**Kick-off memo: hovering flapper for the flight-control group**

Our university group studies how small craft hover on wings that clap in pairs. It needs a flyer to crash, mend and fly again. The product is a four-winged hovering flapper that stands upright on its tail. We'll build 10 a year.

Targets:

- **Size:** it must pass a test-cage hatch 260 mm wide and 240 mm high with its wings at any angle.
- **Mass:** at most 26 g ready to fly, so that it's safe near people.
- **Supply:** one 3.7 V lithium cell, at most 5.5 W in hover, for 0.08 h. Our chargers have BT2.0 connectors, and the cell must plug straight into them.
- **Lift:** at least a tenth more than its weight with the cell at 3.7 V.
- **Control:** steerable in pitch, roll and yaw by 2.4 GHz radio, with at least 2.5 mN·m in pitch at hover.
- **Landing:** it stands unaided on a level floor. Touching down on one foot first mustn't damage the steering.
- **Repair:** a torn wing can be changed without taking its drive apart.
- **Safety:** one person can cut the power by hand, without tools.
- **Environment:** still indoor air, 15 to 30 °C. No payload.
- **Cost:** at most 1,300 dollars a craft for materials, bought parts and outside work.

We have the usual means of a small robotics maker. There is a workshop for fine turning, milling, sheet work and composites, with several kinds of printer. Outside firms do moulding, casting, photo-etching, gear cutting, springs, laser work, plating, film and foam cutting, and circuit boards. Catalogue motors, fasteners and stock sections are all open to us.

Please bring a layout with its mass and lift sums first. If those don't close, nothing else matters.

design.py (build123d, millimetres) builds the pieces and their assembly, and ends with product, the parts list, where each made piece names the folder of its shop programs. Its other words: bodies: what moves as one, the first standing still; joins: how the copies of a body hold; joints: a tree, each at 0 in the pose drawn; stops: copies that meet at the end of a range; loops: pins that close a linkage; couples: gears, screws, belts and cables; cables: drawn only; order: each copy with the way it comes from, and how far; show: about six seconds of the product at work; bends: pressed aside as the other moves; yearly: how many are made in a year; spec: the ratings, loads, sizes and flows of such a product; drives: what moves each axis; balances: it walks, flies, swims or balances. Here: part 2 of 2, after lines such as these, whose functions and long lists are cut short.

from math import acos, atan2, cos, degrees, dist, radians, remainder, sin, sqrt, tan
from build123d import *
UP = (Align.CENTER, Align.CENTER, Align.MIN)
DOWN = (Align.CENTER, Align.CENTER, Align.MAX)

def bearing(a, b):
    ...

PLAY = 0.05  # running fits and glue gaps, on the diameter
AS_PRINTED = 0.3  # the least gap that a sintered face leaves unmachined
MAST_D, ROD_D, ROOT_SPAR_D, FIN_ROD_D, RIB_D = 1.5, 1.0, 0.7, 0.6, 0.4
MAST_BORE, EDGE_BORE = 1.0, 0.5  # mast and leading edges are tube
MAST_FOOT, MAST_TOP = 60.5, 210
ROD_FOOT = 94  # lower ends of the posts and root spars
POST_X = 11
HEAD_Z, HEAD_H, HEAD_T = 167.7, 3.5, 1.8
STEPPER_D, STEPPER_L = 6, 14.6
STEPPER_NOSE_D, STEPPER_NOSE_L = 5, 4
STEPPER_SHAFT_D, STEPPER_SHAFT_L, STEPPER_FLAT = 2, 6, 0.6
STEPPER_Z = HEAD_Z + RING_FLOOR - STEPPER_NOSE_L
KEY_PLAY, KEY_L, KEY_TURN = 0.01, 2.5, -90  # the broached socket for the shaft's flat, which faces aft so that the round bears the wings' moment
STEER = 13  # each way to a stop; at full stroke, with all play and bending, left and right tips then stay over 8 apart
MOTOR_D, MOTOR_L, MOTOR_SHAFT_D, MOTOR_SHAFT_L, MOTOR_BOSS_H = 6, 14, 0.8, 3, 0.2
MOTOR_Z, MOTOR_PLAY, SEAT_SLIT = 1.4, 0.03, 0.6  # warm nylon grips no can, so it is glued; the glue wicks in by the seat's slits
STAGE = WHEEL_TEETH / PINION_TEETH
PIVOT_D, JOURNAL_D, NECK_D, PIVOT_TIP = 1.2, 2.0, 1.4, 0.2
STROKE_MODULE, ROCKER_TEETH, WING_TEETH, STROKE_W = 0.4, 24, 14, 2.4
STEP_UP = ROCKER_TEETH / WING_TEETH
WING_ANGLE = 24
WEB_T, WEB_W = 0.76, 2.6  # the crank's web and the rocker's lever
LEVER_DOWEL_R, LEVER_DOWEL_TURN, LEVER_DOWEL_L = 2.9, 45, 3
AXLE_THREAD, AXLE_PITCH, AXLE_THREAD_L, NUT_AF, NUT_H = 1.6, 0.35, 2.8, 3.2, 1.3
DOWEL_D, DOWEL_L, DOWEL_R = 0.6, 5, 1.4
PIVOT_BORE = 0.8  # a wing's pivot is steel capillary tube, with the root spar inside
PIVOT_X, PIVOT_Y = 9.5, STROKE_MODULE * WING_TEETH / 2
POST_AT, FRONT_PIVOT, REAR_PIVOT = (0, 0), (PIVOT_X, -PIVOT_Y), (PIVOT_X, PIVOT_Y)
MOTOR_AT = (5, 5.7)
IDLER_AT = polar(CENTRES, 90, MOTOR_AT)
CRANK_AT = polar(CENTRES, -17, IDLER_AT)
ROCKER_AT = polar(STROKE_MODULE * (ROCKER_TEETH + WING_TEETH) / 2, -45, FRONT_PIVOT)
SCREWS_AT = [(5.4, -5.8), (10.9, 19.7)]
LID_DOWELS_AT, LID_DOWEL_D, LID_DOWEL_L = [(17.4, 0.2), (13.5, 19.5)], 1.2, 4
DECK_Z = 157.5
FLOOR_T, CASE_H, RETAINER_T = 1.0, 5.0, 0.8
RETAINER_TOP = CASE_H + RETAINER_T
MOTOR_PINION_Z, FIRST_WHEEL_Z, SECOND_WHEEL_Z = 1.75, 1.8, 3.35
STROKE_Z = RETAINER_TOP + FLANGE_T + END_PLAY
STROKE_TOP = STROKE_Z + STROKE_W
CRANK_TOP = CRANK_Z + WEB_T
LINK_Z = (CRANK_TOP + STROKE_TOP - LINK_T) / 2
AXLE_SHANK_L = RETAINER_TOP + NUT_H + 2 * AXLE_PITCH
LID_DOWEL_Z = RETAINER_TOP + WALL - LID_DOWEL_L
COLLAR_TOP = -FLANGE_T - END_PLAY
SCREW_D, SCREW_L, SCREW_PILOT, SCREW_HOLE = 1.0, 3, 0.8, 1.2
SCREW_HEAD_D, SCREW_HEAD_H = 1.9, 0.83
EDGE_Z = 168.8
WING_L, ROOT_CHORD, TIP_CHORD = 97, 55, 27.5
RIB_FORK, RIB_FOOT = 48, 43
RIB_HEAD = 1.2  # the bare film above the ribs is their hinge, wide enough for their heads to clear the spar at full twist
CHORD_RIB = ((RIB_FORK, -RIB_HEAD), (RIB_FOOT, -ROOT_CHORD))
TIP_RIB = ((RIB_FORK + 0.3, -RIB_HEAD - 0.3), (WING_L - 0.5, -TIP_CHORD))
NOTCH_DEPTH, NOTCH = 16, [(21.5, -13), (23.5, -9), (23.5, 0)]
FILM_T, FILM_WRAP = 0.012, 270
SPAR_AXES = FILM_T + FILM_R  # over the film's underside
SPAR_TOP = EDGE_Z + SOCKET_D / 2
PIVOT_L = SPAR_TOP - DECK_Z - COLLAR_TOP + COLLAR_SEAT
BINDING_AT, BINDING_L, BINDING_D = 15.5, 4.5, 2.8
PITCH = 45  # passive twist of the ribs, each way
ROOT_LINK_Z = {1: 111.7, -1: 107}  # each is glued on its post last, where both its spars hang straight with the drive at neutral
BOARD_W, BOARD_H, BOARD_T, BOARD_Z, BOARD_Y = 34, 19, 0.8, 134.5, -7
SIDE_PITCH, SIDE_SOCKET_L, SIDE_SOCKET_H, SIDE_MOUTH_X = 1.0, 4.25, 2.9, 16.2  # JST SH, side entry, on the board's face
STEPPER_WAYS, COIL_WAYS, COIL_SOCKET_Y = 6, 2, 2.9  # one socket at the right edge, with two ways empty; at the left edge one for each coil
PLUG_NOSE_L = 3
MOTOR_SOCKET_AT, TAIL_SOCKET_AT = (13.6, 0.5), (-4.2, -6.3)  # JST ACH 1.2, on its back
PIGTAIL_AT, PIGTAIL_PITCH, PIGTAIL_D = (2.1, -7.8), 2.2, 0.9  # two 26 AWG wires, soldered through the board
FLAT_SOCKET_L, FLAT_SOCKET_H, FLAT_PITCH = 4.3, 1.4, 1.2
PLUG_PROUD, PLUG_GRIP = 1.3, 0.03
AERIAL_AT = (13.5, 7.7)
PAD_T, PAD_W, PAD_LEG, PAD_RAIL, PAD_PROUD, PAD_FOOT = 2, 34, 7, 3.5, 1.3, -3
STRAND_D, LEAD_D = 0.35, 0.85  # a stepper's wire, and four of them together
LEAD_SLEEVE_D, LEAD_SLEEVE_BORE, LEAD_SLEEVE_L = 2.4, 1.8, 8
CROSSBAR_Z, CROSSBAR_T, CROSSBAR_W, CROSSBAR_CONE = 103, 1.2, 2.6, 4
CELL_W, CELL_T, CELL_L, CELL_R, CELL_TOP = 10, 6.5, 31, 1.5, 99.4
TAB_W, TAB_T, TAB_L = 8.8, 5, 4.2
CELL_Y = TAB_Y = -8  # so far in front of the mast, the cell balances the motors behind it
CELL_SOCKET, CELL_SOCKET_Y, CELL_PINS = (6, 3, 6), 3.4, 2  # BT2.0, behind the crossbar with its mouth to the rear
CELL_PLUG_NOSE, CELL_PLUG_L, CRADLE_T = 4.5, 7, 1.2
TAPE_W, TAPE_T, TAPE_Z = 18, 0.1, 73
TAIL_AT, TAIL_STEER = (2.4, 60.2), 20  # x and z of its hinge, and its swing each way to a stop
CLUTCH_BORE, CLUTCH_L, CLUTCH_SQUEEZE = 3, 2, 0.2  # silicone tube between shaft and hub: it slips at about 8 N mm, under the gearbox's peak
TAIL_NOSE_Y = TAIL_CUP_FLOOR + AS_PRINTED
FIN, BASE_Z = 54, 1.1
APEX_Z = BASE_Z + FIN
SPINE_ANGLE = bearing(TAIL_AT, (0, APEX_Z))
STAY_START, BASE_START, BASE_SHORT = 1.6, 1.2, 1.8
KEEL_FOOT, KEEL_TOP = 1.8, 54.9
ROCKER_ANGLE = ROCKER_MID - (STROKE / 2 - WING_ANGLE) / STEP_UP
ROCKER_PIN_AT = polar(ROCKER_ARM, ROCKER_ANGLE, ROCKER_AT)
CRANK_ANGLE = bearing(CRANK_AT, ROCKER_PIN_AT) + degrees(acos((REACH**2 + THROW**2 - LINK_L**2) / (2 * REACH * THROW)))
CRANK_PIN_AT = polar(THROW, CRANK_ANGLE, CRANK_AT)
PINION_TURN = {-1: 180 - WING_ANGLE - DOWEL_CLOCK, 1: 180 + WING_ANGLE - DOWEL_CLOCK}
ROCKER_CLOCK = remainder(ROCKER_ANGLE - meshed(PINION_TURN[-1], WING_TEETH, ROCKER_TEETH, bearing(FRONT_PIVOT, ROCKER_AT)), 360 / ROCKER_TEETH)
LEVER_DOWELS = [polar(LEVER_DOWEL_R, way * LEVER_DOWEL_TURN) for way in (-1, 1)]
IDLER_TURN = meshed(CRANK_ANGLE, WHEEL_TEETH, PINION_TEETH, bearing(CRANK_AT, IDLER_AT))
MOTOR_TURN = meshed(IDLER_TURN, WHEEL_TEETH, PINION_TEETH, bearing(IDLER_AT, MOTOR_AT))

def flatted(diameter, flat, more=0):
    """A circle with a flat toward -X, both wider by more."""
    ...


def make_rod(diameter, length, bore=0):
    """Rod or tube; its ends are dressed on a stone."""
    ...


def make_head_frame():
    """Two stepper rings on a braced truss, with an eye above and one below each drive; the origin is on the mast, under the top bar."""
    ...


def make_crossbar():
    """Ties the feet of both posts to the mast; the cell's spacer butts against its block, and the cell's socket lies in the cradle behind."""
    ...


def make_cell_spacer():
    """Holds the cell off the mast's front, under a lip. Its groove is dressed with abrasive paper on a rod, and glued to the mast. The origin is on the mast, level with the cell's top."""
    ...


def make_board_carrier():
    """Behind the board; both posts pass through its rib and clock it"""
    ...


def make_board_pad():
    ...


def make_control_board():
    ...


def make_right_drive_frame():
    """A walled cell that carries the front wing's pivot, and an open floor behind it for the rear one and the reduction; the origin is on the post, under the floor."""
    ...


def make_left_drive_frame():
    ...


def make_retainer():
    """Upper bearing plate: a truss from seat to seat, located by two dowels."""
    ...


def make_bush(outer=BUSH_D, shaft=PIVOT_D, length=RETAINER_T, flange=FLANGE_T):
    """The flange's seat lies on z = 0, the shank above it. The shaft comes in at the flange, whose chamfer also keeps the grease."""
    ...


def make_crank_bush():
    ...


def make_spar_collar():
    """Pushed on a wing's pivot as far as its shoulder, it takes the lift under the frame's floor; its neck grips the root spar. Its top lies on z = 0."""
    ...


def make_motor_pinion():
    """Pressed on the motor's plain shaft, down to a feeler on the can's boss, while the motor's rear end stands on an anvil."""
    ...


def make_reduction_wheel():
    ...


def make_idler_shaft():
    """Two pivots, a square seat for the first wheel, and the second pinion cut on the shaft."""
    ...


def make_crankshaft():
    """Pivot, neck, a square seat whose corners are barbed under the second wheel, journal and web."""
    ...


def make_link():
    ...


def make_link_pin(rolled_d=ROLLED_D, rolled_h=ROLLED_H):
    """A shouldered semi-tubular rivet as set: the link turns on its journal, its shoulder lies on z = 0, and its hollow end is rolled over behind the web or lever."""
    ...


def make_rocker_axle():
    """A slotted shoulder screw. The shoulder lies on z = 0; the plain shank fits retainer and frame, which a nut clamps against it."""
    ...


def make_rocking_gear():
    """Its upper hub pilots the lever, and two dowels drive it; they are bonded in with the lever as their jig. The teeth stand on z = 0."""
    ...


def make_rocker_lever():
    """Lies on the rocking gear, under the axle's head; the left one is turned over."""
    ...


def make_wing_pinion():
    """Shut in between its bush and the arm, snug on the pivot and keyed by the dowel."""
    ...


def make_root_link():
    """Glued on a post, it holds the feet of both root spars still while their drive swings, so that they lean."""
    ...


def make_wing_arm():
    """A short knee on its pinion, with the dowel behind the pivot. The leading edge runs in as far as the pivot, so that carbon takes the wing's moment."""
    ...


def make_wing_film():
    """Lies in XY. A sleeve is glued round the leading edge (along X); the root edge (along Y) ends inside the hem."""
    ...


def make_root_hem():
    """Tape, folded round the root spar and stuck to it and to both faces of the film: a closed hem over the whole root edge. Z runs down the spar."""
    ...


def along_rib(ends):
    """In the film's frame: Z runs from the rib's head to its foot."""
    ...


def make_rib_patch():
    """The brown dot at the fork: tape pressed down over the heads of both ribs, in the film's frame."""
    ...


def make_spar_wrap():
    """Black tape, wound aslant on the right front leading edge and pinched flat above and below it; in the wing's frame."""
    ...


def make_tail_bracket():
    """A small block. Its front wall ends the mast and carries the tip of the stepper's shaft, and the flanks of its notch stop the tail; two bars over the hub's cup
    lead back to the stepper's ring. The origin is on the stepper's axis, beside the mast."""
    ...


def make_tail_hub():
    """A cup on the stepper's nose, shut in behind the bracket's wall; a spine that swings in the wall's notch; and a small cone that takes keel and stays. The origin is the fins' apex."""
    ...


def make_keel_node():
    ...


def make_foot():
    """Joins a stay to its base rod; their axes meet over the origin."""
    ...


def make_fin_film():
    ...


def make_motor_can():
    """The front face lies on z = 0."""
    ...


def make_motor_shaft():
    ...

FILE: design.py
def make_stepper_case():
    """The gearbox's nose ends on z = 0."""
    with BuildPart() as case:
        Cylinder(STEPPER_NOSE_D / 2, STEPPER_NOSE_L, align=DOWN)
        chamfer(case.edges().group_by(Axis.Z)[-1], 0.4)
        with Locations((0, 0, -STEPPER_NOSE_L)):
            Cylinder(STEPPER_D / 2, STEPPER_L - STEPPER_NOSE_L, align=DOWN)
        chamfer(case.edges().group_by(Axis.Z)[0], 0.2)
        Cylinder((STEPPER_SHAFT_D + PLAY) / 2, 3.05, align=DOWN, mode=Mode.SUBTRACT)
    return case.part


def make_stepper_shaft():
    with BuildPart() as shaft:
        Cylinder(STEPPER_SHAFT_D / 2, 3, align=DOWN)
        extrude(flatted(STEPPER_SHAFT_D, STEPPER_FLAT), STEPPER_SHAFT_L)
    return shaft.part


def make_cell():
    with BuildPart() as cell:
        with BuildSketch():
            RectangleRounded(CELL_W, CELL_T, CELL_R)
        extrude(amount=-CELL_L)
        fillet(cell.edges().filter_by(Plane.XY), 0.5)
    return cell.part


def make_cell_tab_end():
    with BuildPart() as end:
        with BuildSketch():
            RectangleRounded(TAB_W, TAB_T, 1)
        extrude(amount=-TAB_L)
        fillet(end.edges().group_by(Axis.Z)[0], 0.5)
    return end.part


def make_cell_tape():
    """One turn round the mast and the cell."""
    with BuildSketch() as bundle:
        Circle(MAST_D / 2)
        with Locations((0, CELL_Y)):
            RectangleRounded(CELL_W, CELL_T, CELL_R)
    with BuildPart() as tape:
        with BuildSketch():
            inside = make_hull(bundle.edges())
            offset(amount=TAPE_T)
            add(inside, mode=Mode.SUBTRACT)
        extrude(amount=TAPE_W)
    return tape.part


def make_screw():
    """Pan head tapping screw with a cross recess."""
    with BuildPart() as screw:
        Cylinder(SCREW_HEAD_D / 2, SCREW_HEAD_H, align=UP)
        fillet(screw.edges().group_by(Axis.Z)[-1], 0.3)
        with Locations((0, 0, SCREW_HEAD_H)):
            for turn in (0, 90):
                Box(1.1, 0.25, 0.9, rotation=(0, 0, turn), mode=Mode.SUBTRACT)
        Cylinder(SCREW_D / 2, SCREW_L, align=DOWN)
        chamfer(screw.edges().group_by(Axis.Z)[0], 0.4)
    return screw.part


def make_axle_nut():
    with BuildPart() as nut:
        with BuildSketch():
            RegularPolygon(NUT_AF / 2, 6, major_radius=False)
        extrude(amount=NUT_H)
        Hole(AXLE_THREAD / 2)
    return nut.part


def side_plug_nose(ways, less=0):
    """Keyed by a rib low on each side."""
    with BuildSketch() as nose:
        with Locations((0, SIDE_SOCKET_H / 2)):
            Rectangle(ways * SIDE_PITCH + 0.5 - less, SIDE_SOCKET_H - 1 - less)
        with Locations((0, SIDE_SOCKET_H / 2 - 0.4)):
            Rectangle(ways * SIDE_PITCH + 1.1, 0.6)
    return nose.sketch


def make_side_socket(ways):
    """Lies on z = 0, with its mouth at the origin toward +Y, a solder tab on each side and its tails behind."""
    width = ways * SIDE_PITCH + 2
    with BuildPart() as socket:
        Box(width, SIDE_SOCKET_L, SIDE_SOCKET_H, align=(Align.CENTER, Align.MAX, Align.MIN))
        Box(width + 0.5, 1.5, 1.2, align=(Align.CENTER, Align.MAX, Align.MIN))
        with Locations((0, -SIDE_SOCKET_L)):
            with GridLocations(SIDE_PITCH, 0, ways, 1):
                Box(0.3, 1.4, 0.4, align=UP)
        with BuildSketch(Plane.XZ):
            add(side_plug_nose(ways, PLUG_GRIP))
        extrude(amount=PLUG_NOSE_L, mode=Mode.SUBTRACT)
    return socket.part


def make_side_plug(ways):
    """In its socket's frame; the wires leave along +Y."""
    with BuildPart() as plug:
        with BuildSketch(Plane.XZ):
            add(side_plug_nose(ways))
        extrude(amount=PLUG_NOSE_L)
        with Locations((0, 0, SIDE_SOCKET_H / 2)):
            Box(ways * SIDE_PITCH + 2, PLUG_PROUD, SIDE_SOCKET_H - 0.4, align=(Align.CENTER, Align.MIN, Align.CENTER))
    return plug.part


def make_flat_plug(ways, less=0):
    """Its wires leave along +Y."""
    with BuildPart() as plug:
        with BuildSketch(Plane.XY.offset(0.3)):
            Rectangle(ways * FLAT_PITCH + 0.8 - less, FLAT_SOCKET_L - 1.6 - less)
            Rectangle(ways * FLAT_PITCH - 0.2, FLAT_SOCKET_L / 2 + 0.2, align=(Align.CENTER, Align.MIN))
        extrude(amount=FLAT_SOCKET_H - 0.3)
    return plug.part


def make_flat_socket(ways):
    with BuildPart() as socket:
        Box(ways * FLAT_PITCH + 1.8, FLAT_SOCKET_L, FLAT_SOCKET_H, align=UP)
        add(make_flat_plug(ways, PLUG_GRIP), mode=Mode.SUBTRACT)
    return socket.part


def make_lead_sleeve():
    with BuildPart() as sleeve:
        Cylinder(LEAD_SLEEVE_D / 2, LEAD_SLEEVE_L)
        Hole(LEAD_SLEEVE_BORE / 2)
    return sleeve.part


def make_dowel(diameter, length):
    with BuildPart() as dowel:
        Cylinder(diameter / 2, length, align=UP)
        chamfer(dowel.edges().filter_by(Plane.XY), diameter / 10)
    return dowel.part


def make_wing_pivot():
    with BuildPart() as tube:
        Cylinder(PIVOT_D / 2, PIVOT_L, align=DOWN)
        chamfer(tube.edges().filter_by(Plane.XY), 0.1)
        Hole(PIVOT_BORE / 2)
    return tube.part


def make_spar_binding():
    """The pale turns of tape on the leading edge of each left wing."""
    with BuildPart() as binding:
        Cylinder(BINDING_D / 2, BINDING_L, align=UP)
        fillet(binding.edges().filter_by(Plane.XY), 0.4)
        Hole((ROD_D + PLAY) / 2)
    return binding.part


def make_tail_clutch():
    """As stretched over the stepper's flat, before the hub squeezes it."""
    with BuildPart() as clutch:
        Cylinder((CLUTCH_BORE + CLUTCH_SQUEEZE) / 2, CLUTCH_L, align=UP)
        extrude(flatted(STEPPER_SHAFT_D, STEPPER_FLAT), CLUTCH_L, mode=Mode.SUBTRACT)
    return clutch.part


def cell_plug_nose(less=0):
    """Keyed by its two bevelled corners."""
    with BuildSketch() as nose:
        Rectangle(CELL_SOCKET[0] - 1 - less, CELL_SOCKET[1] - 1 - less)
        chamfer(nose.vertices().group_by(Axis.Y)[-1], 0.6)
    return nose.sketch


def make_cell_socket():
    """Its back lies on z = 0, with both solder tails behind it."""
    with BuildPart() as socket:
        Box(*CELL_SOCKET, align=UP)
        with BuildSketch(Plane.XY.offset(CELL_SOCKET[2])):
            add(cell_plug_nose(PLUG_GRIP))
        extrude(amount=-CELL_PLUG_NOSE, mode=Mode.SUBTRACT)
        with GridLocations(CELL_PINS, 0, 2, 1):
            Cylinder(0.5, 1.2, align=DOWN)
    return socket.part


def make_cell_plug():
    """Its shoulder lies on z = 0; the ribbed grip stands out of the socket."""
    width, height, _ = CELL_SOCKET
    with BuildPart() as plug:
        extrude(cell_plug_nose(), -CELL_PLUG_NOSE)
        Box(width, height, CELL_PLUG_L, align=UP)
        with Locations(*[(0, 0, CELL_PLUG_L - 0.5 - 1.5 * k) for k in range(3)]):
            Box(width + 0.6, height, 0.6)
    return plug.part


# ---------------------------------------------------------------- places

SIDES = {1: "right", -1: "left"}
ROWS = {-1: "front", 1: "rear"}
WINGS = [(side, row) for side in SIDES for row in ROWS]
OVER = Rot(180, 0, 0)


def spot(side, at, z):
    """A point of a drive's plan, at a level above its deck."""
    return (side * (POST_X + at[0]), at[1], DECK_Z + z)


def on_drive(side, at, z, turn=0):
    return Location(spot(side, at, z), (0, 0, turn if side > 0 else 180 - turn))


def handed(side):
    return Location() if side > 0 else OVER


def on_rocker(side, z):
    return on_drive(side, ROCKER_AT, z, ROCKER_ANGLE - ROCKER_CLOCK)


def on_wing(side, row, z=EDGE_Z):
    """X runs out along the wing."""
    return on_drive(side, (PIVOT_X, row * PIVOT_Y), z - DECK_Z, row * WING_ANGLE)


def on_film(side, row):
    """The film's own frame: its sleeve is centred on the leading edge."""
    return on_wing(side, row) * Rot(90, 0, 0) * Pos(0, 0, -SPAR_AXES)


FINS = [Rot(0, 0, turn) for turn in (0, 90, 180, 270)]
STEPPER_PLACES = [*[on_drive(side, (0, 0), STEPPER_Z - DECK_Z, KEY_TURN) * OVER for side in SIDES], Location((TAIL_AT[0], TAIL_NOSE_Y, TAIL_AT[1]), (90, 0, 0))]
BUSH_PLACES = [(IDLER_AT, FLOOR_T, OVER), (CRANK_AT, FLOOR_T, OVER), (FRONT_PIVOT, 0, Location()), (REAR_PIVOT, 0, Location()),
               (IDLER_AT, CASE_H, Location()), (FRONT_PIVOT, RETAINER_TOP, OVER), (REAR_PIVOT, RETAINER_TOP, OVER)]
BOARD_PLACE = Location((0, BOARD_Y, BOARD_Z), (90, 0, 0))
STEPPER_SOCKET = BOARD_PLACE * Location((SIDE_MOUTH_X, 0, BOARD_T), (0, 0, -90))
COIL_SOCKETS = [BOARD_PLACE * Location((-SIDE_MOUTH_X, way * COIL_SOCKET_Y, BOARD_T), (0, 0, 90)) for way in (1, -1)]
POWER_SOCKETS = [BOARD_PLACE * Location((side * MOTOR_SOCKET_AT[0], MOTOR_SOCKET_AT[1], 0), (0, 180, 0)) for side in SIDES]
CELL_SOCKET_PLACE = Location((0, CELL_SOCKET_Y, CELL_TOP + CRADLE_T + CELL_SOCKET[1] / 2), (-90, 0, 0))
CELL_PLUG_PLACE = CELL_SOCKET_PLACE * Pos(0, 0, CELL_SOCKET[2])
TAIL_SOCKET = BOARD_PLACE * Pos(TAIL_SOCKET_AT) * OVER
LEAD_SLEEVE = Location((-5.8, -(HEAD_T + LEAD_SLEEVE_D) / 2, HEAD_Z + 1.3), (0, 9, 0))

if __name__ == "__main__":
    stepper_case, stepper_shaft, motor_can, motor_shaft = make_stepper_case(), make_stepper_shaft(), make_motor_can(), make_motor_shaft()
    retainer, bush, crank_bush, screw = make_retainer(), make_bush(), make_crank_bush(), make_screw()
    arm_dowel, lid_dowel, lever_dowel = make_dowel(DOWEL_D, DOWEL_L), make_dowel(LID_DOWEL_D, LID_DOWEL_L), make_dowel(LID_DOWEL_D, LEVER_DOWEL_L)
    motor_pinion, wheel, idler_shaft, crankshaft = make_motor_pinion(), make_reduction_wheel(), make_idler_shaft(), make_crankshaft()
    link, link_pin = make_link(), make_link_pin()
    rocking_gear, rocker_lever, rocker_axle, axle_nut = make_rocking_gear(), make_rocker_lever(), make_rocker_axle(), make_axle_nut()
    wing_pinion, wing_pivot, wing_arm, collar, wing_film = make_wing_pinion(), make_wing_pivot(), make_wing_arm(), make_spar_collar(), make_wing_film()
    root_link, root_hem, binding, foot, fin_film = make_root_link(), make_root_hem(), make_spar_binding(), make_foot(), make_fin_film()
    coil_socket, coil_plug, power_socket, power_plug = make_side_socket(COIL_WAYS), make_side_plug(COIL_WAYS), make_flat_socket(2), make_flat_plug(2)
    post, root_spar = make_rod(ROD_D, DECK_Z - ROD_FOOT), make_rod(ROOT_SPAR_D, SPAR_TOP - ROD_FOOT)
    leading_edge = make_rod(ROD_D, WING_L - PIVOT_D / 2, EDGE_BORE)
    chord_rib, tip_rib, rib_patch = make_rod(RIB_D, dist(*CHORD_RIB)), make_rod(RIB_D, dist(*TIP_RIB)), make_rib_patch()
    stay, base_rod = make_rod(FIN_ROD_D, FIN * sqrt(2) - STAY_START), make_rod(FIN_ROD_D, FIN - BASE_START - BASE_SHORT)
    assembly = Compound(children=[
        Pos(0, 0, MAST_FOOT) * make_rod(MAST_D, MAST_TOP - MAST_FOOT, MAST_BORE),  # Mast-1
        Pos(0, 0, HEAD_Z) * make_head_frame(),  # Head frame-1
        Pos(0, 0, CROSSBAR_Z) * make_crossbar(),  # Crossbar-1
        Pos(0, 0, BOARD_Z) * make_board_carrier(),  # Board carrier-1
        BOARD_PLACE * Pos(0, 0, -PAD_T) * make_board_pad(),  # Board pad-1
        BOARD_PLACE * make_control_board(),  # Control board-1
        STEPPER_SOCKET * make_side_socket(STEPPER_WAYS),  # Stepper socket-1
        STEPPER_SOCKET * make_side_plug(STEPPER_WAYS),  # Stepper plug-1
        *[place * coil_socket for place in COIL_SOCKETS],  # Coil socket
        *[place * coil_plug for place in COIL_SOCKETS],  # Coil plug
        *[place * power_socket for place in POWER_SOCKETS],  # Power socket
        *[place * power_plug for place in POWER_SOCKETS],  # Power plug
        TAIL_SOCKET * make_flat_socket(4),  # Tail socket-1
        TAIL_SOCKET * make_flat_plug(4),  # Tail plug-1
        LEAD_SLEEVE * make_lead_sleeve(),  # Lead sleeve-1
        Pos(0, 0, CELL_TOP) * make_cell_spacer(),  # Cell spacer-1
        Pos(0, CELL_Y, CELL_TOP) * make_cell(),  # Cell-1
        Pos(0, TAB_Y, CELL_TOP - CELL_L) * make_cell_tab_end(),  # Cell tab end-1
        CELL_SOCKET_PLACE * make_cell_socket(),  # Cell socket-1
        CELL_PLUG_PLACE * make_cell_plug(),  # Cell plug-1
        Pos(0, 0, TAPE_Z) * make_cell_tape(),  # Cell tape-1
        *[place * stepper_case for place in STEPPER_PLACES],  # Stepper case
        *[place * stepper_shaft for place in STEPPER_PLACES],  # Stepper shaft
        Pos(POST_X, 0, DECK_Z) * make_right_drive_frame(),  # Right drive frame-1
        Pos(-POST_X, 0, DECK_Z) * make_left_drive_frame(),  # Left drive frame-1
        *[on_drive(s, (0, 0), ROD_FOOT - DECK_Z) * post for s in SIDES],  # Post
        *[on_drive(s, (0, 0), ROOT_LINK_Z[s] - DECK_Z) * root_link for s in SIDES],  # Root link
        *[on_drive(s, (0, 0), CASE_H if s > 0 else RETAINER_TOP) * handed(s) * retainer for s in SIDES],  # Retainer
        *[on_drive(s, at, RETAINER_TOP) * screw for s in SIDES for at in SCREWS_AT],  # Retainer screw
        *[on_drive(s, at, LID_DOWEL_Z) * lid_dowel for s in SIDES for at in LID_DOWELS_AT],  # Retainer dowel
        *[on_drive(s, at, z) * way * bush for s in SIDES for at, z, way in BUSH_PLACES],  # Bush
        *[on_drive(s, CRANK_AT, RETAINER_TOP) * OVER * crank_bush for s in SIDES],  # Crank bush
        *[on_drive(s, MOTOR_AT, MOTOR_Z) * motor_can for s in SIDES],  # Motor can
        *[on_drive(s, MOTOR_AT, MOTOR_Z) * motor_shaft for s in SIDES],  # Motor shaft
        *[on_drive(s, MOTOR_AT, MOTOR_PINION_Z, MOTOR_TURN) * motor_pinion for s in SIDES],  # Motor pinion
        *[on_drive(s, IDLER_AT, 0, IDLER_TURN) * idler_shaft for s in SIDES],  # Idler shaft
        *[on_drive(s, *place) * wheel for place in ((IDLER_AT, FIRST_WHEEL_Z, IDLER_TURN), (CRANK_AT, SECOND_WHEEL_Z, CRANK_ANGLE)) for s in SIDES],  # Reduction wheel
        *[on_drive(s, CRANK_AT, 0, CRANK_ANGLE) * crankshaft for s in SIDES],  # Crankshaft
        *[on_drive(s, CRANK_PIN_AT, LINK_Z, bearing(CRANK_PIN_AT, ROCKER_PIN_AT)) * link for s in SIDES],  # Link

        *[on_drive(s, CRANK_PIN_AT, CRANK_TOP) * link_pin for s in SIDES],  # Crank pin
        *[on_drive(s, ROCKER_PIN_AT, STROKE_TOP) * OVER * link_pin for s in SIDES],  # Rocker pin
        *[on_rocker(s, STROKE_Z) * rocking_gear for s in SIDES],  # Rocking gear
        *[on_rocker(s, STROKE_TOP + WEB_T * (s < 0)) * handed(s) * rocker_lever for s in SIDES],  # Rocker lever
        *[on_rocker(s, STROKE_TOP + WEB_T - LEVER_DOWEL_L) * Pos(at) * lever_dowel for s in SIDES for at in LEVER_DOWELS],  # Lever dowel
        *[on_drive(s, ROCKER_AT, RETAINER_TOP) * rocker_axle for s in SIDES],  # Rocker axle
        *[on_drive(s, ROCKER_AT, -NUT_H, 90) * axle_nut for s in SIDES],  # Axle nut
        *[on_drive(s, (PIVOT_X, r * PIVOT_Y), STROKE_Z + STROKE_W / 2, PINION_TURN[r]) * handed(s) * wing_pinion for s, r in WINGS],  # Wing pinion
        *[on_wing(s, r, DECK_Z + STROKE_Z) * Pos(-DOWEL_R, 0, 0) * arm_dowel for s, r in WINGS],  # Arm dowel
        *[on_wing(s, r, DECK_Z + STROKE_TOP) * wing_arm for s, r in WINGS],  # Wing arm
        *[on_wing(s, r, SPAR_TOP) * wing_pivot for s, r in WINGS],  # Wing pivot
        *[on_wing(s, r, ROD_FOOT) * root_spar for s, r in WINGS],  # Root spar
        *[on_wing(s, r, DECK_Z + COLLAR_TOP) * collar for s, r in WINGS],  # Spar collar
        *[on_wing(s, r) * Location((PIVOT_D / 2, 0, 0), (0, 90, 0)) * leading_edge for s, r in WINGS],  # Leading edge
        *[on_film(s, r) * wing_film for s, r in WINGS],  # Wing film
        *[on_wing(s, r, EDGE_Z - NOTCH_DEPTH) * OVER * root_hem for s, r in WINGS],  # Root hem
        *[on_film(s, r) * along_rib(CHORD_RIB) * chord_rib for s, r in WINGS],  # Chord rib
        *[on_film(s, r) * along_rib(TIP_RIB) * tip_rib for s, r in WINGS],  # Tip rib
        *[on_film(s, r) * rib_patch for s, r in WINGS],  # Rib patch
        on_wing(1, -1) * make_spar_wrap(),  # Spar wrap-1
        *[on_wing(-1, r) * Location((BINDING_AT, 0, 0), (0, 90, 0)) * binding for r in ROWS],  # Spar binding
        Pos(TAIL_AT[0], 0, TAIL_AT[1]) * make_tail_bracket(),  # Tail bracket-1
        Pos(0, 0, APEX_Z) * make_tail_hub(),  # Tail hub-1
        STEPPER_PLACES[2] * Pos(0, 0, AS_PRINTED) * make_tail_clutch(),  # Tail clutch-1
        Pos(0, 0, KEEL_FOOT) * make_rod(ROD_D, KEEL_TOP - KEEL_FOOT),  # Keel-1
        make_keel_node(),  # Keel node-1
        *[fin * Location((BASE_START, 0, BASE_Z), (0, 90, 0)) * base_rod for fin in FINS],  # Base rod
        *[fin * Pos(FIN, 0, 0) * foot for fin in FINS],  # Foot
        *[fin * Location((0, 0, APEX_Z), (0, 135, 0)) * Pos(0, 0, STAY_START) * stay for fin in FINS],  # Stay
        *[fin * Location((0, -FIN_ROD_D / 2, 0), (90, 0, 0)) * fin_film for fin in FINS],  # Fin film
    ])


# ---------------------------------------------------------------- the product

BLACK, CREAM, CARBON = "#1b1b1d plastic", "#e6e2c8 plastic", "#262626 plastic"
MOTOR = "coreless motor 6 x 14, shaft 0.8, 3.7 V, 50000 rpm"
STEPPER = "micro stepper motor 6 mm with planetary gearbox 136:1, two phases, 3.7 V 0.1 A"
CELL = "lithium polymer stick cell 651035, 3.7 V, 150 mAh, 45 C, 0.1 ohm, with protection board"


def made(folder, material, finish, **more):
    return {"folder": folder, "material": material, "finish": finish, **more}


def carbon(diameter, length, finish=CARBON, bore=0, **more):
    section = f"tube {diameter} x {bore}" if bore else f"rod {diameter}"
    return {"bought": f"pultruded carbon fibre {section} x {length:.0f}", "material": "carbon fibre", "finish": finish, "grams": round(0.00122 * (diameter**2 - bore**2) * length, 3), **more}


def connector(name, grams):
    return {"bought": name, "material": "nylon and tinned brass", "finish": "#e4e2d2 plastic", "grams": grams}


pieces = {
    "Mast": carbon(MAST_D, MAST_TOP - MAST_FOOT, bore=MAST_BORE),
    "Head frame": made("head_frame", "PA12", BLACK),
    "Crossbar": made("crossbar", "PA12", BLACK),
    "Board carrier": made("board_carrier", "PA12", BLACK),
    "Board pad": made("board_pad", "foam", "#e3dcae plastic"),
    "Control board": made("control_board", "FR4", "green"),
    "Stepper socket": connector("socket JST SH SM06B, side entry, 1 mm, 6 ways, 1 A", 0.14),
    "Stepper plug": connector("plug JST SH, 1 mm, 6 ways, 1 A", 0.06),
    "Coil socket": connector("socket JST SH SM02B, side entry, 1 mm, 2 ways, 1 A", 0.07),
    "Coil plug": connector("plug JST SH, 1 mm, 2 ways, 1 A", 0.03),
    "Power socket": connector("socket JST ACH, 1.2 mm, 2 ways, 2.5 A", 0.03),
    "Power plug": connector("plug JST ACH, 1.2 mm, 2 ways, 2.5 A", 0.02),
    "Tail socket": connector("socket JST ACH, 1.2 mm, 4 ways, 2 A", 0.05),
    "Tail plug": connector("plug JST ACH, 1.2 mm, 4 ways, 2 A", 0.04),
    "Lead sleeve": {"bought": "PVC sleeving 2.4 x 1.8", "material": "PVC", "finish": "#c9c5b0 plastic", "grams": 0.02},
    "Cell spacer": made("cell_spacer", "PA12", BLACK),
    "Cell": {"bought": CELL, "material": "foil pouch, lithium polymer", "finish": "#b4b4a8 plastic", "grams": 3.9},
    "Cell tab end": {"bought": CELL, "material": "circuit board under polyimide tape", "finish": "#dcd455 plastic", "grams": 0.3},
    "Cell socket": connector("socket BT2.0, 2 ways, 9 A", 0.2),
    "Cell plug": connector("plug BT2.0, 2 ways, 9 A", 0.2),
    "Cell tape": {"bought": "paper masking tape 18 mm", "material": "paper", "finish": "#d6d6c8 plastic", "grams": 0.07, "flexible": True},
    "Stepper case": {"bought": STEPPER, "material": "steel and plastic", "finish": BLACK, "grams": 1.2},
    "Stepper shaft": {"bought": STEPPER, "material": "stainless steel", "finish": "steel", "grams": 0.15},
    "Right drive frame": made("right_drive_frame", "PA12", BLACK),
    "Left drive frame": made("left_drive_frame", "PA12", BLACK),
    "Post": carbon(ROD_D, DECK_Z - ROD_FOOT),
    "Root link": made("root_link", "PA12", BLACK),
    "Retainer": made("retainer", "phenolic laminate", CARBON),
    "Retainer screw": {"bought": "TAPPING 1.0x3", "finish": "blackened steel"},
    "Retainer dowel": carbon(LID_DOWEL_D, LID_DOWEL_L),
    "Bush": made("bush", "acetal (POM)", BLACK),
    "Crank bush": made("crank_bush", "acetal (POM)", BLACK),
    "Motor can": {"bought": MOTOR, "material": "steel, nickel plated", "finish": "#34322a paint", "grams": 1.5},
    "Motor shaft": {"bought": MOTOR, "material": "stainless steel", "finish": "steel", "grams": 0.08},
    "Motor pinion": made("motor_pinion", "PA6", CREAM),
    "Idler shaft": made("idler_shaft", "stainless steel 303", "steel"),
    "Reduction wheel": made("reduction_wheel", "acetal (POM)", CREAM),
    "Crankshaft": made("crankshaft", "aluminium 7075-T6", "aluminium"),
    "Link": made("link", "acetal (POM)", CREAM),
    "Crank pin": made("link_pin", "brass C260", "brass", set=True),
    "Rocker pin": made("link_pin", "brass C260", "brass", set=True),
    "Rocking gear": made("rocking_gear", "PA6", CREAM),
    "Rocker lever": made("rocker_lever", "aluminium 6061-T6", "aluminium"),
    "Lever dowel": carbon(LID_DOWEL_D, LEVER_DOWEL_L),
    "Rocker axle": made("rocker_axle", "aluminium 7075-T6", "aluminium",
                        threads=[{"male": True, "d": AXLE_THREAD, "pitch": AXLE_PITCH, "from": [0, 0, AXLE_THREAD_L - AXLE_SHANK_L], "to": [0, 0, -AXLE_SHANK_L]}]),
    "Axle nut": {"bought": "ISO4032 M1.6", "finish": "blackened steel"},
    "Wing pinion": made("wing_pinion", "acetal (POM)", BLACK),
    "Arm dowel": {"bought": "ISO2338 0.6x5"},
    "Wing arm": made("wing_arm", "PA12", BLACK),
    "Wing pivot": {"bought": f"hard-drawn stainless capillary tube {PIVOT_D} x {PIVOT_BORE} x {PIVOT_L:.1f}", "material": "stainless steel 304", "finish": "steel", "grams": 0.071},
    "Root spar": carbon(ROOT_SPAR_D, SPAR_TOP - ROD_FOOT, flexible=True),
    "Spar collar": made("spar_collar", "acetal (POM)", BLACK),
    "Leading edge": carbon(ROD_D, WING_L - PIVOT_D / 2, "#3a3433 plastic", bore=EDGE_BORE),
    "Wing film": made("wing_film", "PET", "clear", flexible=True),
    "Root hem": {"bought": "polyimide tape 0.06 thick, slit to 7.5", "material": "polyimide", "finish": "#dfc0a8 plastic", "grams": 0.023, "flexible": True},
    "Chord rib": carbon(RIB_D, dist(*CHORD_RIB), "#5c4542 plastic"),
    "Tip rib": carbon(RIB_D, dist(*TIP_RIB), "#5c4542 plastic"),
    "Rib patch": {"bought": "polyimide tape dot 3 mm", "material": "polyimide", "finish": "#a87c62 plastic", "grams": 0.001, "flexible": True},
    "Spar wrap": {"bought": "black PVC tape 5 mm, wound", "material": "PVC", "finish": BLACK, "grams": 0.11},
    "Spar binding": {"bought": "polyester tape 4.5 mm, wound", "material": "polyester", "finish": "#d3d2dc plastic", "grams": 0.03},
    "Tail clutch": {"bought": "silicone tube 1.5 x 3, cut to 2", "material": "silicone", "finish": "#c9cac4 plastic", "grams": 0.012},
    "Tail bracket": made("tail_bracket", "PA12", "#333335 plastic"),
    "Tail hub": made("tail_hub", "PA12", "#8e8f92 plastic"),
    "Keel": carbon(ROD_D, KEEL_TOP - KEEL_FOOT, "#77787a plastic"),
    "Keel node": made("keel_node", "PA12", "#c9cac4 plastic"),
    "Base rod": carbon(FIN_ROD_D, FIN - BASE_START - BASE_SHORT, "#8e8f92 plastic"),
    "Foot": made("foot", "PA12", "#c9cac4 plastic"),
    "Stay": carbon(FIN_ROD_D, FIN * sqrt(2) - STAY_START, "#77787a plastic"),
    "Fin film": made("fin_film", "PET", "clear", flexible=True),
}

# Glue is cyanoacrylate (a grade for 120 C on the motors' cans), which a debonder undoes for repair; on the steppers it is epoxy, in the axles' nuts a weak thread lock,
# and on the pad, the tapes and the patches their own adhesive. The plugs hold by a friction lock, given as a press
# Mast, head frame, carrier, crossbar and tail bracket lie dry in a squaring jig that sets their heights; the posts clock them, and then they are glued.
# No glue holds a gearbox shut: with the hem peeled and root spar and collar pulled off, a wing lifts out with its arm, pinion and pivot, and the rest unscrews.
# All bushes, both link eyes, the rocker's axle, the steppers' eyes, the tail's cup and the teeth run in PTFE-filled synthetic grease, which is renewed every ten flights.
# Pressing closes the bushes, so their bores are sized last, in their seats.
# The carbon dowels are cut from a length of rod that is gauged to size, and are bonded in with their retainer or lever as the jig.
bodies = {"frame": ["Mast-1"]}
joins = [[copy, "Mast-1", "glue"] for copy in ("Head frame-1", "Crossbar-1", "Board carrier-1", "Tail bracket-1", "Cell spacer-1", "Cell tape-1")]
joins += [["Board pad-1", "Board carrier-1", "glue"], ["Control board-1", "Board pad-1", "glue"], ["Cell tape-1", "Cell-1", "glue"], ["Stepper case-3", "Tail bracket-1", "glue"],
          ["Lead sleeve-1", "Head frame-1", "glue"], ["Cell socket-1", "Crossbar-1", "glue"], ["Cell plug-1", "Cell socket-1", "press"]]
CONNECTORS = [(f"{kind} socket-{n}", f"{kind} plug-{n}") for kind, count in (("Stepper", 1), ("Coil", 2), ("Power", 2), ("Tail", 1)) for n in range(1, count + 1)]
joins += [join for socket, plug in CONNECTORS for join in ([socket, "Control board-1", "solder"], [plug, socket, "press"])]
joints, stops, loops, couples, bends, drives, groups = [], [], [], [], [], [], []
ABOVE, BELOW, FRONT, BACK = (0, 0, 1), (0, 0, -1), (0, -1, 0), (0, 1, 0)


def put(copies, way, travel):
    return {"put": copies if isinstance(copies, list) else [copies], "from": list(way), "travel": travel}


def hinge(name, on, at, axis, **more):
    return {"name": name, "type": "hinge", "on": on, "moves": name, "at": list(at), "axis": list(axis), **more}


def way_of(place, local):
    """A direction of that place, in the product's frame."""
    return [round(v, 6) for v in (place * Pos(local)).position - place.position]


# Pitch: both drives swing the same way, and move the lift 13 mm and the centre of mass 1 mm: 2.6 N mm.
# Yaw: they swing opposite ways. The root links stay with the airframe, so each pair's root spars lean 2.5 degrees and tilt its lift, one fore and one aft: 0.7 N mm.
# Roll: unequal beats, and the tail in the downwash.
# Zero: on arming, each drive is run to both its stops and set midway; the tail is stepped until the inertial sensor finds the mast upright over its feet.
for n, (side, name) in enumerate(SIDES.items(), 1):
    axis, drive, frame = (0, 0, side), f"{name} drive", f"{name.title()} drive frame-1"
    bushes, screws, lid_dowels, lever_dowels = ([f"{piece}-{len(places) * (n - 1) + k + 1}" for k in range(len(places))] for piece, places in (
        ("Bush", BUSH_PLACES), ("Retainer screw", SCREWS_AT), ("Retainer dowel", LID_DOWELS_AT), ("Lever dowel", LEVER_DOWELS)))
    first_wheel, second_wheel, crank_pin, rocker_pin = f"Reduction wheel-{n}", f"Reduction wheel-{n + 2}", f"Crank pin-{n}", f"Rocker pin-{n}"
    bodies |= {
        drive: [frame, f"Stepper shaft-{n}", f"Retainer-{n}", f"Crank bush-{n}", f"Motor can-{n}", f"Rocker axle-{n}", f"Axle nut-{n}", *bushes, *screws, *lid_dowels],
        f"{name} rotor": [f"Motor shaft-{n}", f"Motor pinion-{n}"],
        f"{name} idler": [f"Idler shaft-{n}", first_wheel],
        f"{name} crank": [f"Crankshaft-{n}", second_wheel, crank_pin],
        f"{name} link": [f"Link-{n}"],
        f"{name} rocker": [f"Rocking gear-{n}", f"Rocker lever-{n}", rocker_pin, *lever_dowels],
    }
    joins += [[f"Stepper case-{n}", "Head frame-1", "glue"], *[[f"Post-{n}", copy, "glue"] for copy in ("Board carrier-1", "Crossbar-1", f"Root link-{n}")],
              [f"Motor can-{n}", frame, "glue"], [f"Crank bush-{n}", f"Retainer-{n}", "press"],
              *[[dowel, frame, "glue"] for dowel in lid_dowels], *[[bush, frame, "press"] for bush in bushes[:4]], *[[bush, f"Retainer-{n}", "press"] for bush in bushes[4:]],
              [f"Motor pinion-{n}", f"Motor shaft-{n}", "press"], [first_wheel, f"Idler shaft-{n}", "press"], [second_wheel, f"Crankshaft-{n}", "press"],
              [crank_pin, f"Crankshaft-{n}", "stake"], [rocker_pin, f"Rocker lever-{n}", "stake"], *[[dowel, f"Rocking gear-{n}", "glue"] for dowel in lever_dowels]]
    joints += [
        hinge(drive, "frame", spot(side, POST_AT, 0), axis, range=[-STEER, STEER]),
        hinge(f"{name} crank", drive, spot(side, CRANK_AT, CASE_H), axis),
        hinge(f"{name} idler", drive, spot(side, IDLER_AT, CASE_H), axis),
        hinge(f"{name} rotor", drive, spot(side, MOTOR_AT, MOTOR_Z), axis),
        hinge(f"{name} link", f"{name} crank", spot(side, CRANK_PIN_AT, LINK_Z), axis),
        hinge(f"{name} rocker", drive, spot(side, ROCKER_AT, STROKE_Z), axis),
    ]
    stops += [{"joint": drive, "at": end, "between": [frame, "Head frame-1"]} for end in (-STEER, STEER)]
    loops += [{"between": [f"{name} link", f"{name} rocker"], "at": list(spot(side, ROCKER_PIN_AT, LINK_Z)), "axis": list(axis)}]
    couples += [{"follows": f"{name} idler", "drive": f"{name} crank", "ratio": -STAGE, "between": [f"Idler shaft-{n}", second_wheel]},
                {"follows": f"{name} rotor", "drive": f"{name} idler", "ratio": -STAGE, "between": [f"Motor pinion-{n}", first_wheel]},
                {"follows": f"{name} front wing", "drive": f"{name} rocker", "ratio": -STEP_UP, "between": [f"Wing pinion-{2 * n - 1}", f"Rocking gear-{n}"]},
                {"follows": f"{name} rear wing", "drive": f"{name} front wing", "ratio": -1, "between": [f"Wing pinion-{2 * n}", f"Wing pinion-{2 * n - 1}"]}]
    # The motor gives 0.5 mN m at its rated 0.8 A and 1.1 mN m at the board's limit of 1.7 A; two stages pass 80% of it. The stepper's figures are at 1500 steps a second
    drives += [{"joint": f"{name} crank", "by": [f"Motor can-{n}", f"Motor shaft-{n}"], "rated": 0.0091, "peak": 0.02, "speed": 24 * 360},
               {"joint": drive, "by": [f"Stepper case-{n}", f"Stepper shaft-{n}"], "rated": 0.007, "peak": 0.012, "speed": 200}]
    groups += [
        {"group": f"{name} motor", "steps": [{"put": [f"Motor can-{n}", f"Motor shaft-{n}"]}, put(f"Motor pinion-{n}", ABOVE, 5)]},
        {"group": f"{name} idler", "steps": [{"put": [f"Idler shaft-{n}"]}, put(first_wheel, BELOW, 4)]},
        {"group": f"{name} lever", "steps": [{"put": [f"Rocker lever-{n}"]}, put(f"Link-{n}", BELOW, 3), put(rocker_pin, BELOW, 4)]},
        {"group": f"{name} rocking gear", "steps": [{"put": [f"Rocking gear-{n}"]}, put(lever_dowels, ABOVE, 4)]},
        {"group": f"{name} linkage", "steps": [{"put": [f"Crankshaft-{n}"]}, put(f"@{name} lever", ABOVE, 3), put(crank_pin, ABOVE, 4), put(f"@{name} rocking gear", BELOW, 4)]},
        {"group": f"{name} lid", "steps": [{"put": [f"Retainer-{n}"]}, put(bushes[4], BELOW, 3), put([f"Crank bush-{n}", *bushes[5:]], ABOVE, 3),
                                           put(f"@{name} linkage", ABOVE, 7), put(second_wheel, BELOW, 5)]},
        {"group": drive, "steps": [{"put": [frame]}, put(bushes[:2] + lid_dowels, ABOVE, 8), put(bushes[2:4], BELOW, 10), put(f"@{name} motor", BELOW, 14), put(f"@{name} idler", ABOVE, 8),
                                   put(f"@{name} lid", ABOVE, 8), put(f"Axle nut-{n}", BACK, 5), put(f"Rocker axle-{n}", ABOVE, 13), put(screws, ABOVE, 7)]},
    ]

# The film is fast along both spars: glued round the leading edge, and taped to the root spar by its hem, whose 2 mm laps carry 0.07 N at the trailing corner.
# It twists all along the span, and its slack running out against that hem is the stop
wing_steps = []
for n, (side, row) in enumerate(WINGS, 1):
    wing, place = f"{SIDES[side]} {ROWS[row]} wing", on_wing(side, row)
    out, normal = way_of(place, (1, 0, 0)), way_of(place, (0, -1, 0))
    wraps = [f"Spar binding-{n - len(ROWS)}"] if side < 0 else ["Spar wrap-1"] if row < 0 else []
    bodies[wing] = [f"{piece}-{n}" for piece in ("Wing pinion", "Arm dowel", "Wing arm", "Wing pivot", "Root spar", "Spar collar", "Leading edge", "Wing film", "Root hem")] + wraps
    bodies[f"{wing} pitch"] = [f"Chord rib-{n}", f"Tip rib-{n}", f"Rib patch-{n}"]
    joins += [*[[f"{a}-{n}", f"{b}-{n}", "glue"] for a, b in (("Arm dowel", "Wing arm"), ("Wing arm", "Wing pivot"), ("Leading edge", "Wing arm"), ("Wing film", "Leading edge"),
                                                              ("Root hem", "Wing film"), ("Root hem", "Root spar"), ("Chord rib", "Wing film"), ("Tip rib", "Wing film"), ("Rib patch", "Chord rib"), ("Rib patch", "Tip rib"))],
              *[[f"Spar collar-{n}", f"{piece}-{n}", "press"] for piece in ("Wing pivot", "Root spar")], *[[wrap, f"Leading edge-{n}", "glue"] for wrap in wraps]]
    bends += [[f"Root spar-{n}", f"Root link-{1 if side > 0 else 2}"]]  # 2.2 mm at full swing: 0.1 N a spar, 2.2 N mm at the stepper
    joints += [hinge(wing, f"{SIDES[side]} drive", place.position, (0, 0, side)),
               hinge(f"{wing} pitch", wing, (on_film(side, row) * Pos(RIB_FORK, -RIB_HEAD / 2, FILM_T / 2)).position, out, range=[-PITCH, PITCH], flexes=f"Wing film-{n}")]
    groups += [{"group": f"{wing} arm", "steps": [{"put": [f"Wing arm-{n}"]}, put([f"Wing pivot-{n}", f"Arm dowel-{n}"], BELOW, 6), put(f"Wing pinion-{n}", BELOW, 12)]},
               {"group": f"{wing} sail", "steps": [{"put": [f"Wing film-{n}"]}, put(f"Leading edge-{n}", out, 100), *[put(f"{piece}-{n}", normal, 5) for piece in ("Chord rib", "Tip rib", "Rib patch")],
                                                  *[{"put": [wrap], "in_place": "wound"} for wrap in wraps]]}]
    wing_steps += [put(f"@{wing} arm", ABOVE, 20), put(f"Spar collar-{n}", BELOW, 4), put(f"@{wing} sail", out, 30), put(f"Root spar-{n}", ABOVE, 78), {"put": [f"Root hem-{n}"], "in_place": "wound"}]

# A landing on one foot slips the clutch until the hub meets a flank of the bracket's notch; cup and stop take the blow, and the gears 8 N mm at most
bodies["tail"] = ["Stepper shaft-3", "Tail clutch-1", "Tail hub-1", "Keel-1", "Keel node-1", *[f"{piece}-{n}" for piece in ("Base rod", "Foot", "Stay", "Fin film") for n in (1, 2, 3, 4)]]
joins += [["Tail clutch-1", "Stepper shaft-3", "press"], ["Tail clutch-1", "Tail hub-1", "press"], ["Keel-1", "Tail hub-1", "glue"], ["Keel-1", "Keel node-1", "glue"]]
joints += [hinge("tail", "frame", (TAIL_AT[0], 0, TAIL_AT[1]), (0, 1, 0), range=[-TAIL_STEER, TAIL_STEER])]
stops += [{"joint": "tail", "at": end, "between": ["Tail hub-1", "Tail bracket-1"]} for end in (-TAIL_STEER, TAIL_STEER)]
drives += [{"joint": "tail", "by": ["Stepper case-3", "Stepper shaft-3"], "rated": 0.007, "peak": 0.012, "speed": 200}]
tail_steps = [{"put": ["Keel node-1"]}, put("Keel-1", ABOVE, 5), put("Tail hub-1", ABOVE, 6), put("Tail clutch-1", FRONT, 6)]
for n, fin in enumerate(FINS, 1):
    joins += [[f"Base rod-{n}", "Keel node-1", "glue"], [f"Base rod-{n}", f"Foot-{n}", "glue"], [f"Stay-{n}", f"Foot-{n}", "glue"], [f"Stay-{n}", "Tail hub-1", "glue"],
              [f"Fin film-{n}", f"Stay-{n}", "glue"], [f"Fin film-{n}", f"Base rod-{n}", "glue"]]
    tail_steps += [put(f"Base rod-{n}", way_of(fin, (1, 0, 0)), 5), put(f"Foot-{n}", way_of(fin, (1, 0, 0)), 5), put(f"Stay-{n}", way_of(fin, (sqrt(0.5), 0, -sqrt(0.5))), 78)]
tail_steps += [put(f"Fin film-{n}", way_of(fin, (sqrt(0.5), -sqrt(0.5), 0)), 40) for n, fin in enumerate(FINS, 1)]

order = [
    *groups, {"group": "tail", "steps": tail_steps},
    # The plugs on the board's back are mated in the open, before it is stuck on
    {"group": "board", "steps": [{"put": ["Control board-1"]}, put([socket for socket, _ in CONNECTORS[:3]], FRONT, 6), put([socket for socket, _ in CONNECTORS[3:]], BACK, 4),
                                 put([plug for _, plug in CONNECTORS[3:]], BACK, 3), put("Board pad-1", BACK, 4)]},
    {"put": ["Mast-1"]}, put("Head frame-1", ABOVE, 65), put("Board carrier-1", BELOW, 90), put("Crossbar-1", BELOW, 52), put("Tail bracket-1", BELOW, 8),
    *[step for n, (side, name) in enumerate(SIDES.items(), 1) for step in (
        put(f"@{name} drive", (side, 0, 0), 20), put([f"Stepper case-{n}", f"Stepper shaft-{n}"], ABOVE, 15), put(f"Root link-{n}", (side, 0, 0), 10), put(f"Post-{n}", BELOW, 66))],
    *wing_steps,
    put("@tail", (cos(radians(SPINE_ANGLE)), 0, sin(radians(SPINE_ANGLE))), 10), put(["Stepper case-3", "Stepper shaft-3"], BACK, 16),
    put("Lead sleeve-1", FRONT, 20), put("@board", FRONT, 20), put("Cell socket-1", BACK, 8),
    put("Cell spacer-1", FRONT, 20), put(["Cell-1", "Cell tab end-1"], FRONT, 20), {"put": ["Cell tape-1"], "in_place": "wound"},
    put("Stepper plug-1", (1, 0, 0), 4), put(["Coil plug-1", "Coil plug-2"], (-1, 0, 0), 4), put("Cell plug-1", BACK, 6),
]


def lead(diameter, finish, *points):
    """points: (body, place, direction), or a place on the frame that the lead passes smoothly."""
    rows = [p if isinstance(p[0], str) else ("frame", p, None) for p in points]
    through = []
    for k, (body, place, way) in enumerate(rows):
        if way is None:
            before, here, after = (Vector(*rows[k + step][1]) for step in (-1, 0, 1))
            way = ((here - before).normalized() + (after - here).normalized()).normalized()
        through.append([body, [round(v, 2) for v in place], [round(v, 3) for v in way]])
    return {"d": diameter, "finish": finish, "through": through}


def four_wires(*points, ends=((), (), (), ())):
    """Both ends of a stepper's two coils, laid together along one lead; ends: where each goes on alone."""
    across, strands = Vector(1, 1, 0), [[], [], [], []]
    for body, place, way in lead(LEAD_D, ORANGE, *points)["through"]:
        along = Vector(*way)
        across = (across - along * across.dot(along)).normalized()
        for strand, out in zip(strands, (across, along.cross(across), -across, -along.cross(across))):
            strand.append((body, tuple(Vector(*place) + out * (LEAD_D - STRAND_D) / 2), way))
    return [lead(STRAND_D, ORANGE, *strand, *end) for strand, end in zip(strands, ends)]


def at_end(place, local, way):
    """Where a lead meets a part of the frame."""
    return ("frame", tuple((place * Pos(local)).position), way_of(place, way))


def through_sleeve(side):
    return [at_end(LEAD_SLEEVE, (side * (LEAD_D / 2 + 0.02), 0, end * LEAD_SLEEVE_L / 2), (0, 0, -1)) for end in (1, -1)]


def into_flat_plug(place, across=0):
    return at_end(place, (across, FLAT_SOCKET_L / 2 + 0.2, FLAT_SOCKET_H / 2 + 0.15), (0, -1, 0))


def into_side_plug(place, ways, cavity, way):
    """A wire comes along the board's edge, or back toward it, and turns into its cavity; way: the first, in the socket's frame."""
    mouth_at, bend = Vector((cavity - (ways - 1) / 2) * SIDE_PITCH, PLUG_PROUD, SIDE_SOCKET_H / 2), 3.2 * STRAND_D
    return [at_end(place, mouth_at + Vector(0, bend, 0) - Vector(way) * bend, way), at_end(place, mouth_at, (0, -1, 0))]


def from_stepper(place, across=0):
    return at_end(place, (0, across, -STEPPER_L), (0, 0, -1))


# Rails: VBAT, 3.7 V, 1.4 A in hover and 4.1 A at most, from the cell (6.7 A) and its protection board by 26 AWG leads through the BT2.0 plug (9 A) to J1,
#        then the 5 A fuse F1. That plug stands free behind the crossbar: two fingers pull it to stop the craft, and it goes on the charger.
#        +3V0, 40 mA, from regulator U4, for the processor U1, the inertial sensor U2 and the radio U3.
# Right and left flapping motor, 0.8 A rated: switches Q1 and Q2 with flyback diodes, red and blue leads into J2 and J3 (2.5 A). Shunts R7 and R8 feed the processor's
#        two comparators, which end each pulse at 1.7 A; a motor that stays at that limit for 0.3 s is jammed, and is turned off.
# Right, left and tail stepper, 0.1 A a phase when homing: bridges U5, U6 and U7, four stranded 36 AWG wires each, into J4, into J5 and J7, and into J6. Each bridge has its own enable,
#        pulsed at 60% while it steers (0.25 W, 30 K of rise; a drive asks 3.5 of the 4.2 N mm that this gives) and at 35% while it holds. The wires' ends are doubled, crimped and soldered.
# The processor can turn all five off, as it should when the radio is lost; its program is no part of this design. There is no brake, encoder, fan or stop button.
ORANGE, RED = "#d08a3a plastic", "#9c2c3c plastic"
POLES = ((RED, 1), ("#30181c plastic", -1))
TAB_BACK = (TAB_Y + TAB_T / 2, CELL_TOP - CELL_L - TAB_L / 2)
cables = [
    *four_wires(from_stepper(STEPPER_PLACES[0], 2), (7.2, -0.5, 183), (4.6, -1.2, 186.5), (2.2, -4, 187.8), (0.4, -6.8, 184.6), (-2.6, -4.6, 177.8), *through_sleeve(1),
                (-4.6, -3.6, 159.6), (1.4, -5.5, 155.8), (7.3, -8, 153.2), (12.6, -10.6, 149.6), (16.6, -11, 145), ("frame", (18.3, -10, 140.6), (0.15, 0.2, -1)),
                ends=[into_side_plug(STEPPER_SOCKET, STEPPER_WAYS, cavity, (1, 0, 0)) for cavity in range(4)]),
    *four_wires(from_stepper(STEPPER_PLACES[1]), (-10, -0.6, 185), (-5.4, -2, 187.8), (-1.4, -5.4, 185.4), (-3.4, -4.6, 178), *through_sleeve(-1),
                (-8.6, -4.6, 161.8), ("left drive", (-15.2, -7.7, 159), (-0.8, -0.5, -0.3)),  # tacked to the drive here, so that the loop swings ahead of the wing
                ("left drive", (-19.3, -15, 154.5), (-0.2, -0.9, -0.35)), ("left drive", (-22.3, -32, 146.5), (0, -0.1, -1)), ("frame", (-16.5, -18, 137), (-0.1, 1, -0.3)),
                ends=[into_side_plug(place, COIL_WAYS, cavity, (0, 0, -1)) for place in COIL_SOCKETS for cavity in range(COIL_WAYS)]),
    *four_wires(from_stepper(STEPPER_PLACES[2]), (1.2, 21.6, 63), (-1.4, 17, 69), (-3.4, 9, 77), (-4, 8, 88), (-4.5, 7.8, 99.4), (-4.3, 5, 103.4), (-1.4, 1.9, 107.4), (-0.2, 1.6, 113), (-0.4, 1.6, 119), (-2.2, -0.6, 122.8),
                (-4, -4, 123), into_flat_plug(TAIL_SOCKET)),
    *[lead(PIGTAIL_D, finish, ("frame", (2.2 + 0.6 * x, *TAB_BACK), BACK), (2.2 + 0.6 * x, 4, 68.5), (x + 1, 11.5, 76.5), (x, 17, 89), (x, 21, 97.5),
           at_end(CELL_PLUG_PLACE, (x * CELL_PINS / 2, 0, CELL_PLUG_L), (0, 0, -1))) for finish, x in POLES],
    *[lead(PIGTAIL_D, finish, at_end(CELL_SOCKET_PLACE, (x * CELL_PINS / 2, -0.5, -0.7), (0, -1, 0)), (0.5 + x / 2, 5.8 + x / 2, 109.3), (1.5 + x / 2, 5.7 + x / 2, 113.8), (3.8, 4.7, 116.6 - x / 2),
           (5.9, 2.4, 118.5 - x / 2), (6.6 + x / 2, 1, 120.4), (5.4 + x, -1.1, 123.8 + x / 2), at_end(BOARD_PLACE, (PIGTAIL_AT[0] + x * PIGTAIL_PITCH / 2, PIGTAIL_AT[1], 0), (0, 0, 1)))
      for finish, x in POLES],
    *[lead(0.5, finish, (f"{name} drive", spot(side, (MOTOR_AT[0] + 2 * x, MOTOR_AT[1]), MOTOR_Z + 0.4 - MOTOR_L), BELOW), (side * (15.6 + x), 3.2, 140.2), (side * (14.6 + x), -0.6, 139.8),
           (side * (MOTOR_SOCKET_AT[0] + x), -4, 139.9), into_flat_plug(place, -side * x))
      for (side, name), place in zip(SIDES.items(), POWER_SOCKETS) for finish, x in ((RED, -0.6), ("#2c4a9c plastic", 0.6))],
    lead(0.3, "#a9aaa2 plastic", at_end(BOARD_PLACE, (*AERIAL_AT, BOARD_T), (0, 0, 1)), (11, -10.4, 144), (0, -9.6, 144.6), ("frame", (-15, -7.2, 144.6), (-1, 0.1, 0))),  # quarter-wave aerial, its tip tacked to the pad
]

WIDE_OPEN = (bearing(CRANK_AT, ROCKER_PIN_AT) + 180 - CRANK_ANGLE) % 360
show = []
for k in range(24):
    wave, twist = sin(radians(30 * (k + 1))), (0, 40, 0, -18)[k % 4]
    move = {"tail": round((TAIL_STEER - 2) * wave)}
    for side, name in SIDES.items():
        move |= {f"{name} crank": round(WIDE_OPEN + 90 * k), f"{name} drive": round((STEER - 1) * wave) * (1 if k < 12 else side),
                 **{f"{name} {ROWS[row]} wing pitch": side * row * twist for row in ROWS}}
    show.append({"move": move, "seconds": 0.25, "steady": True})

product = {
    "name": "Four-wing hovering flapper",
    "yearly": 10,
    "pieces": pieces, "bodies": bodies, "joins": joins, "joints": joints, "stops": stops, "loops": loops, "couples": couples, "bends": bends,
    "drives": drives, "cables": cables, "order": order,
    "balances": True,
    "show": show,
    "spec": {
        "grams": 22,
        # It is rated at 22.5 beats a second: 7.5 N mm at a crank with its bearings' friction, 0.67 A and 3.25 V at a motor, 5.5 W in all.
        # With 0.16 ohm in cell, leads and fuse it lifts 24.5 g at 3.5 V, 27 g at 3.7 V and 30 g at 4.0 V; it hovers at 21.8 beats, until the cell rests at 3.35 V
        "volts": 3.7, "watts": 5.5, "run_hours": 0.08,
        # At 24 beats a second, air and inertia load each wing with 0.2 N
        "loads": [{"on": f"Leading edge-{n}", "newtons": 0.2, "way": way_of(on_wing(*wing), (0, sqrt(0.5), sqrt(0.5))), "at": list((on_wing(*wing) * Pos(0.7 * WING_L, 0, 0)).position)}
                  for n, wing in enumerate(WINGS, 1)],
    },
}
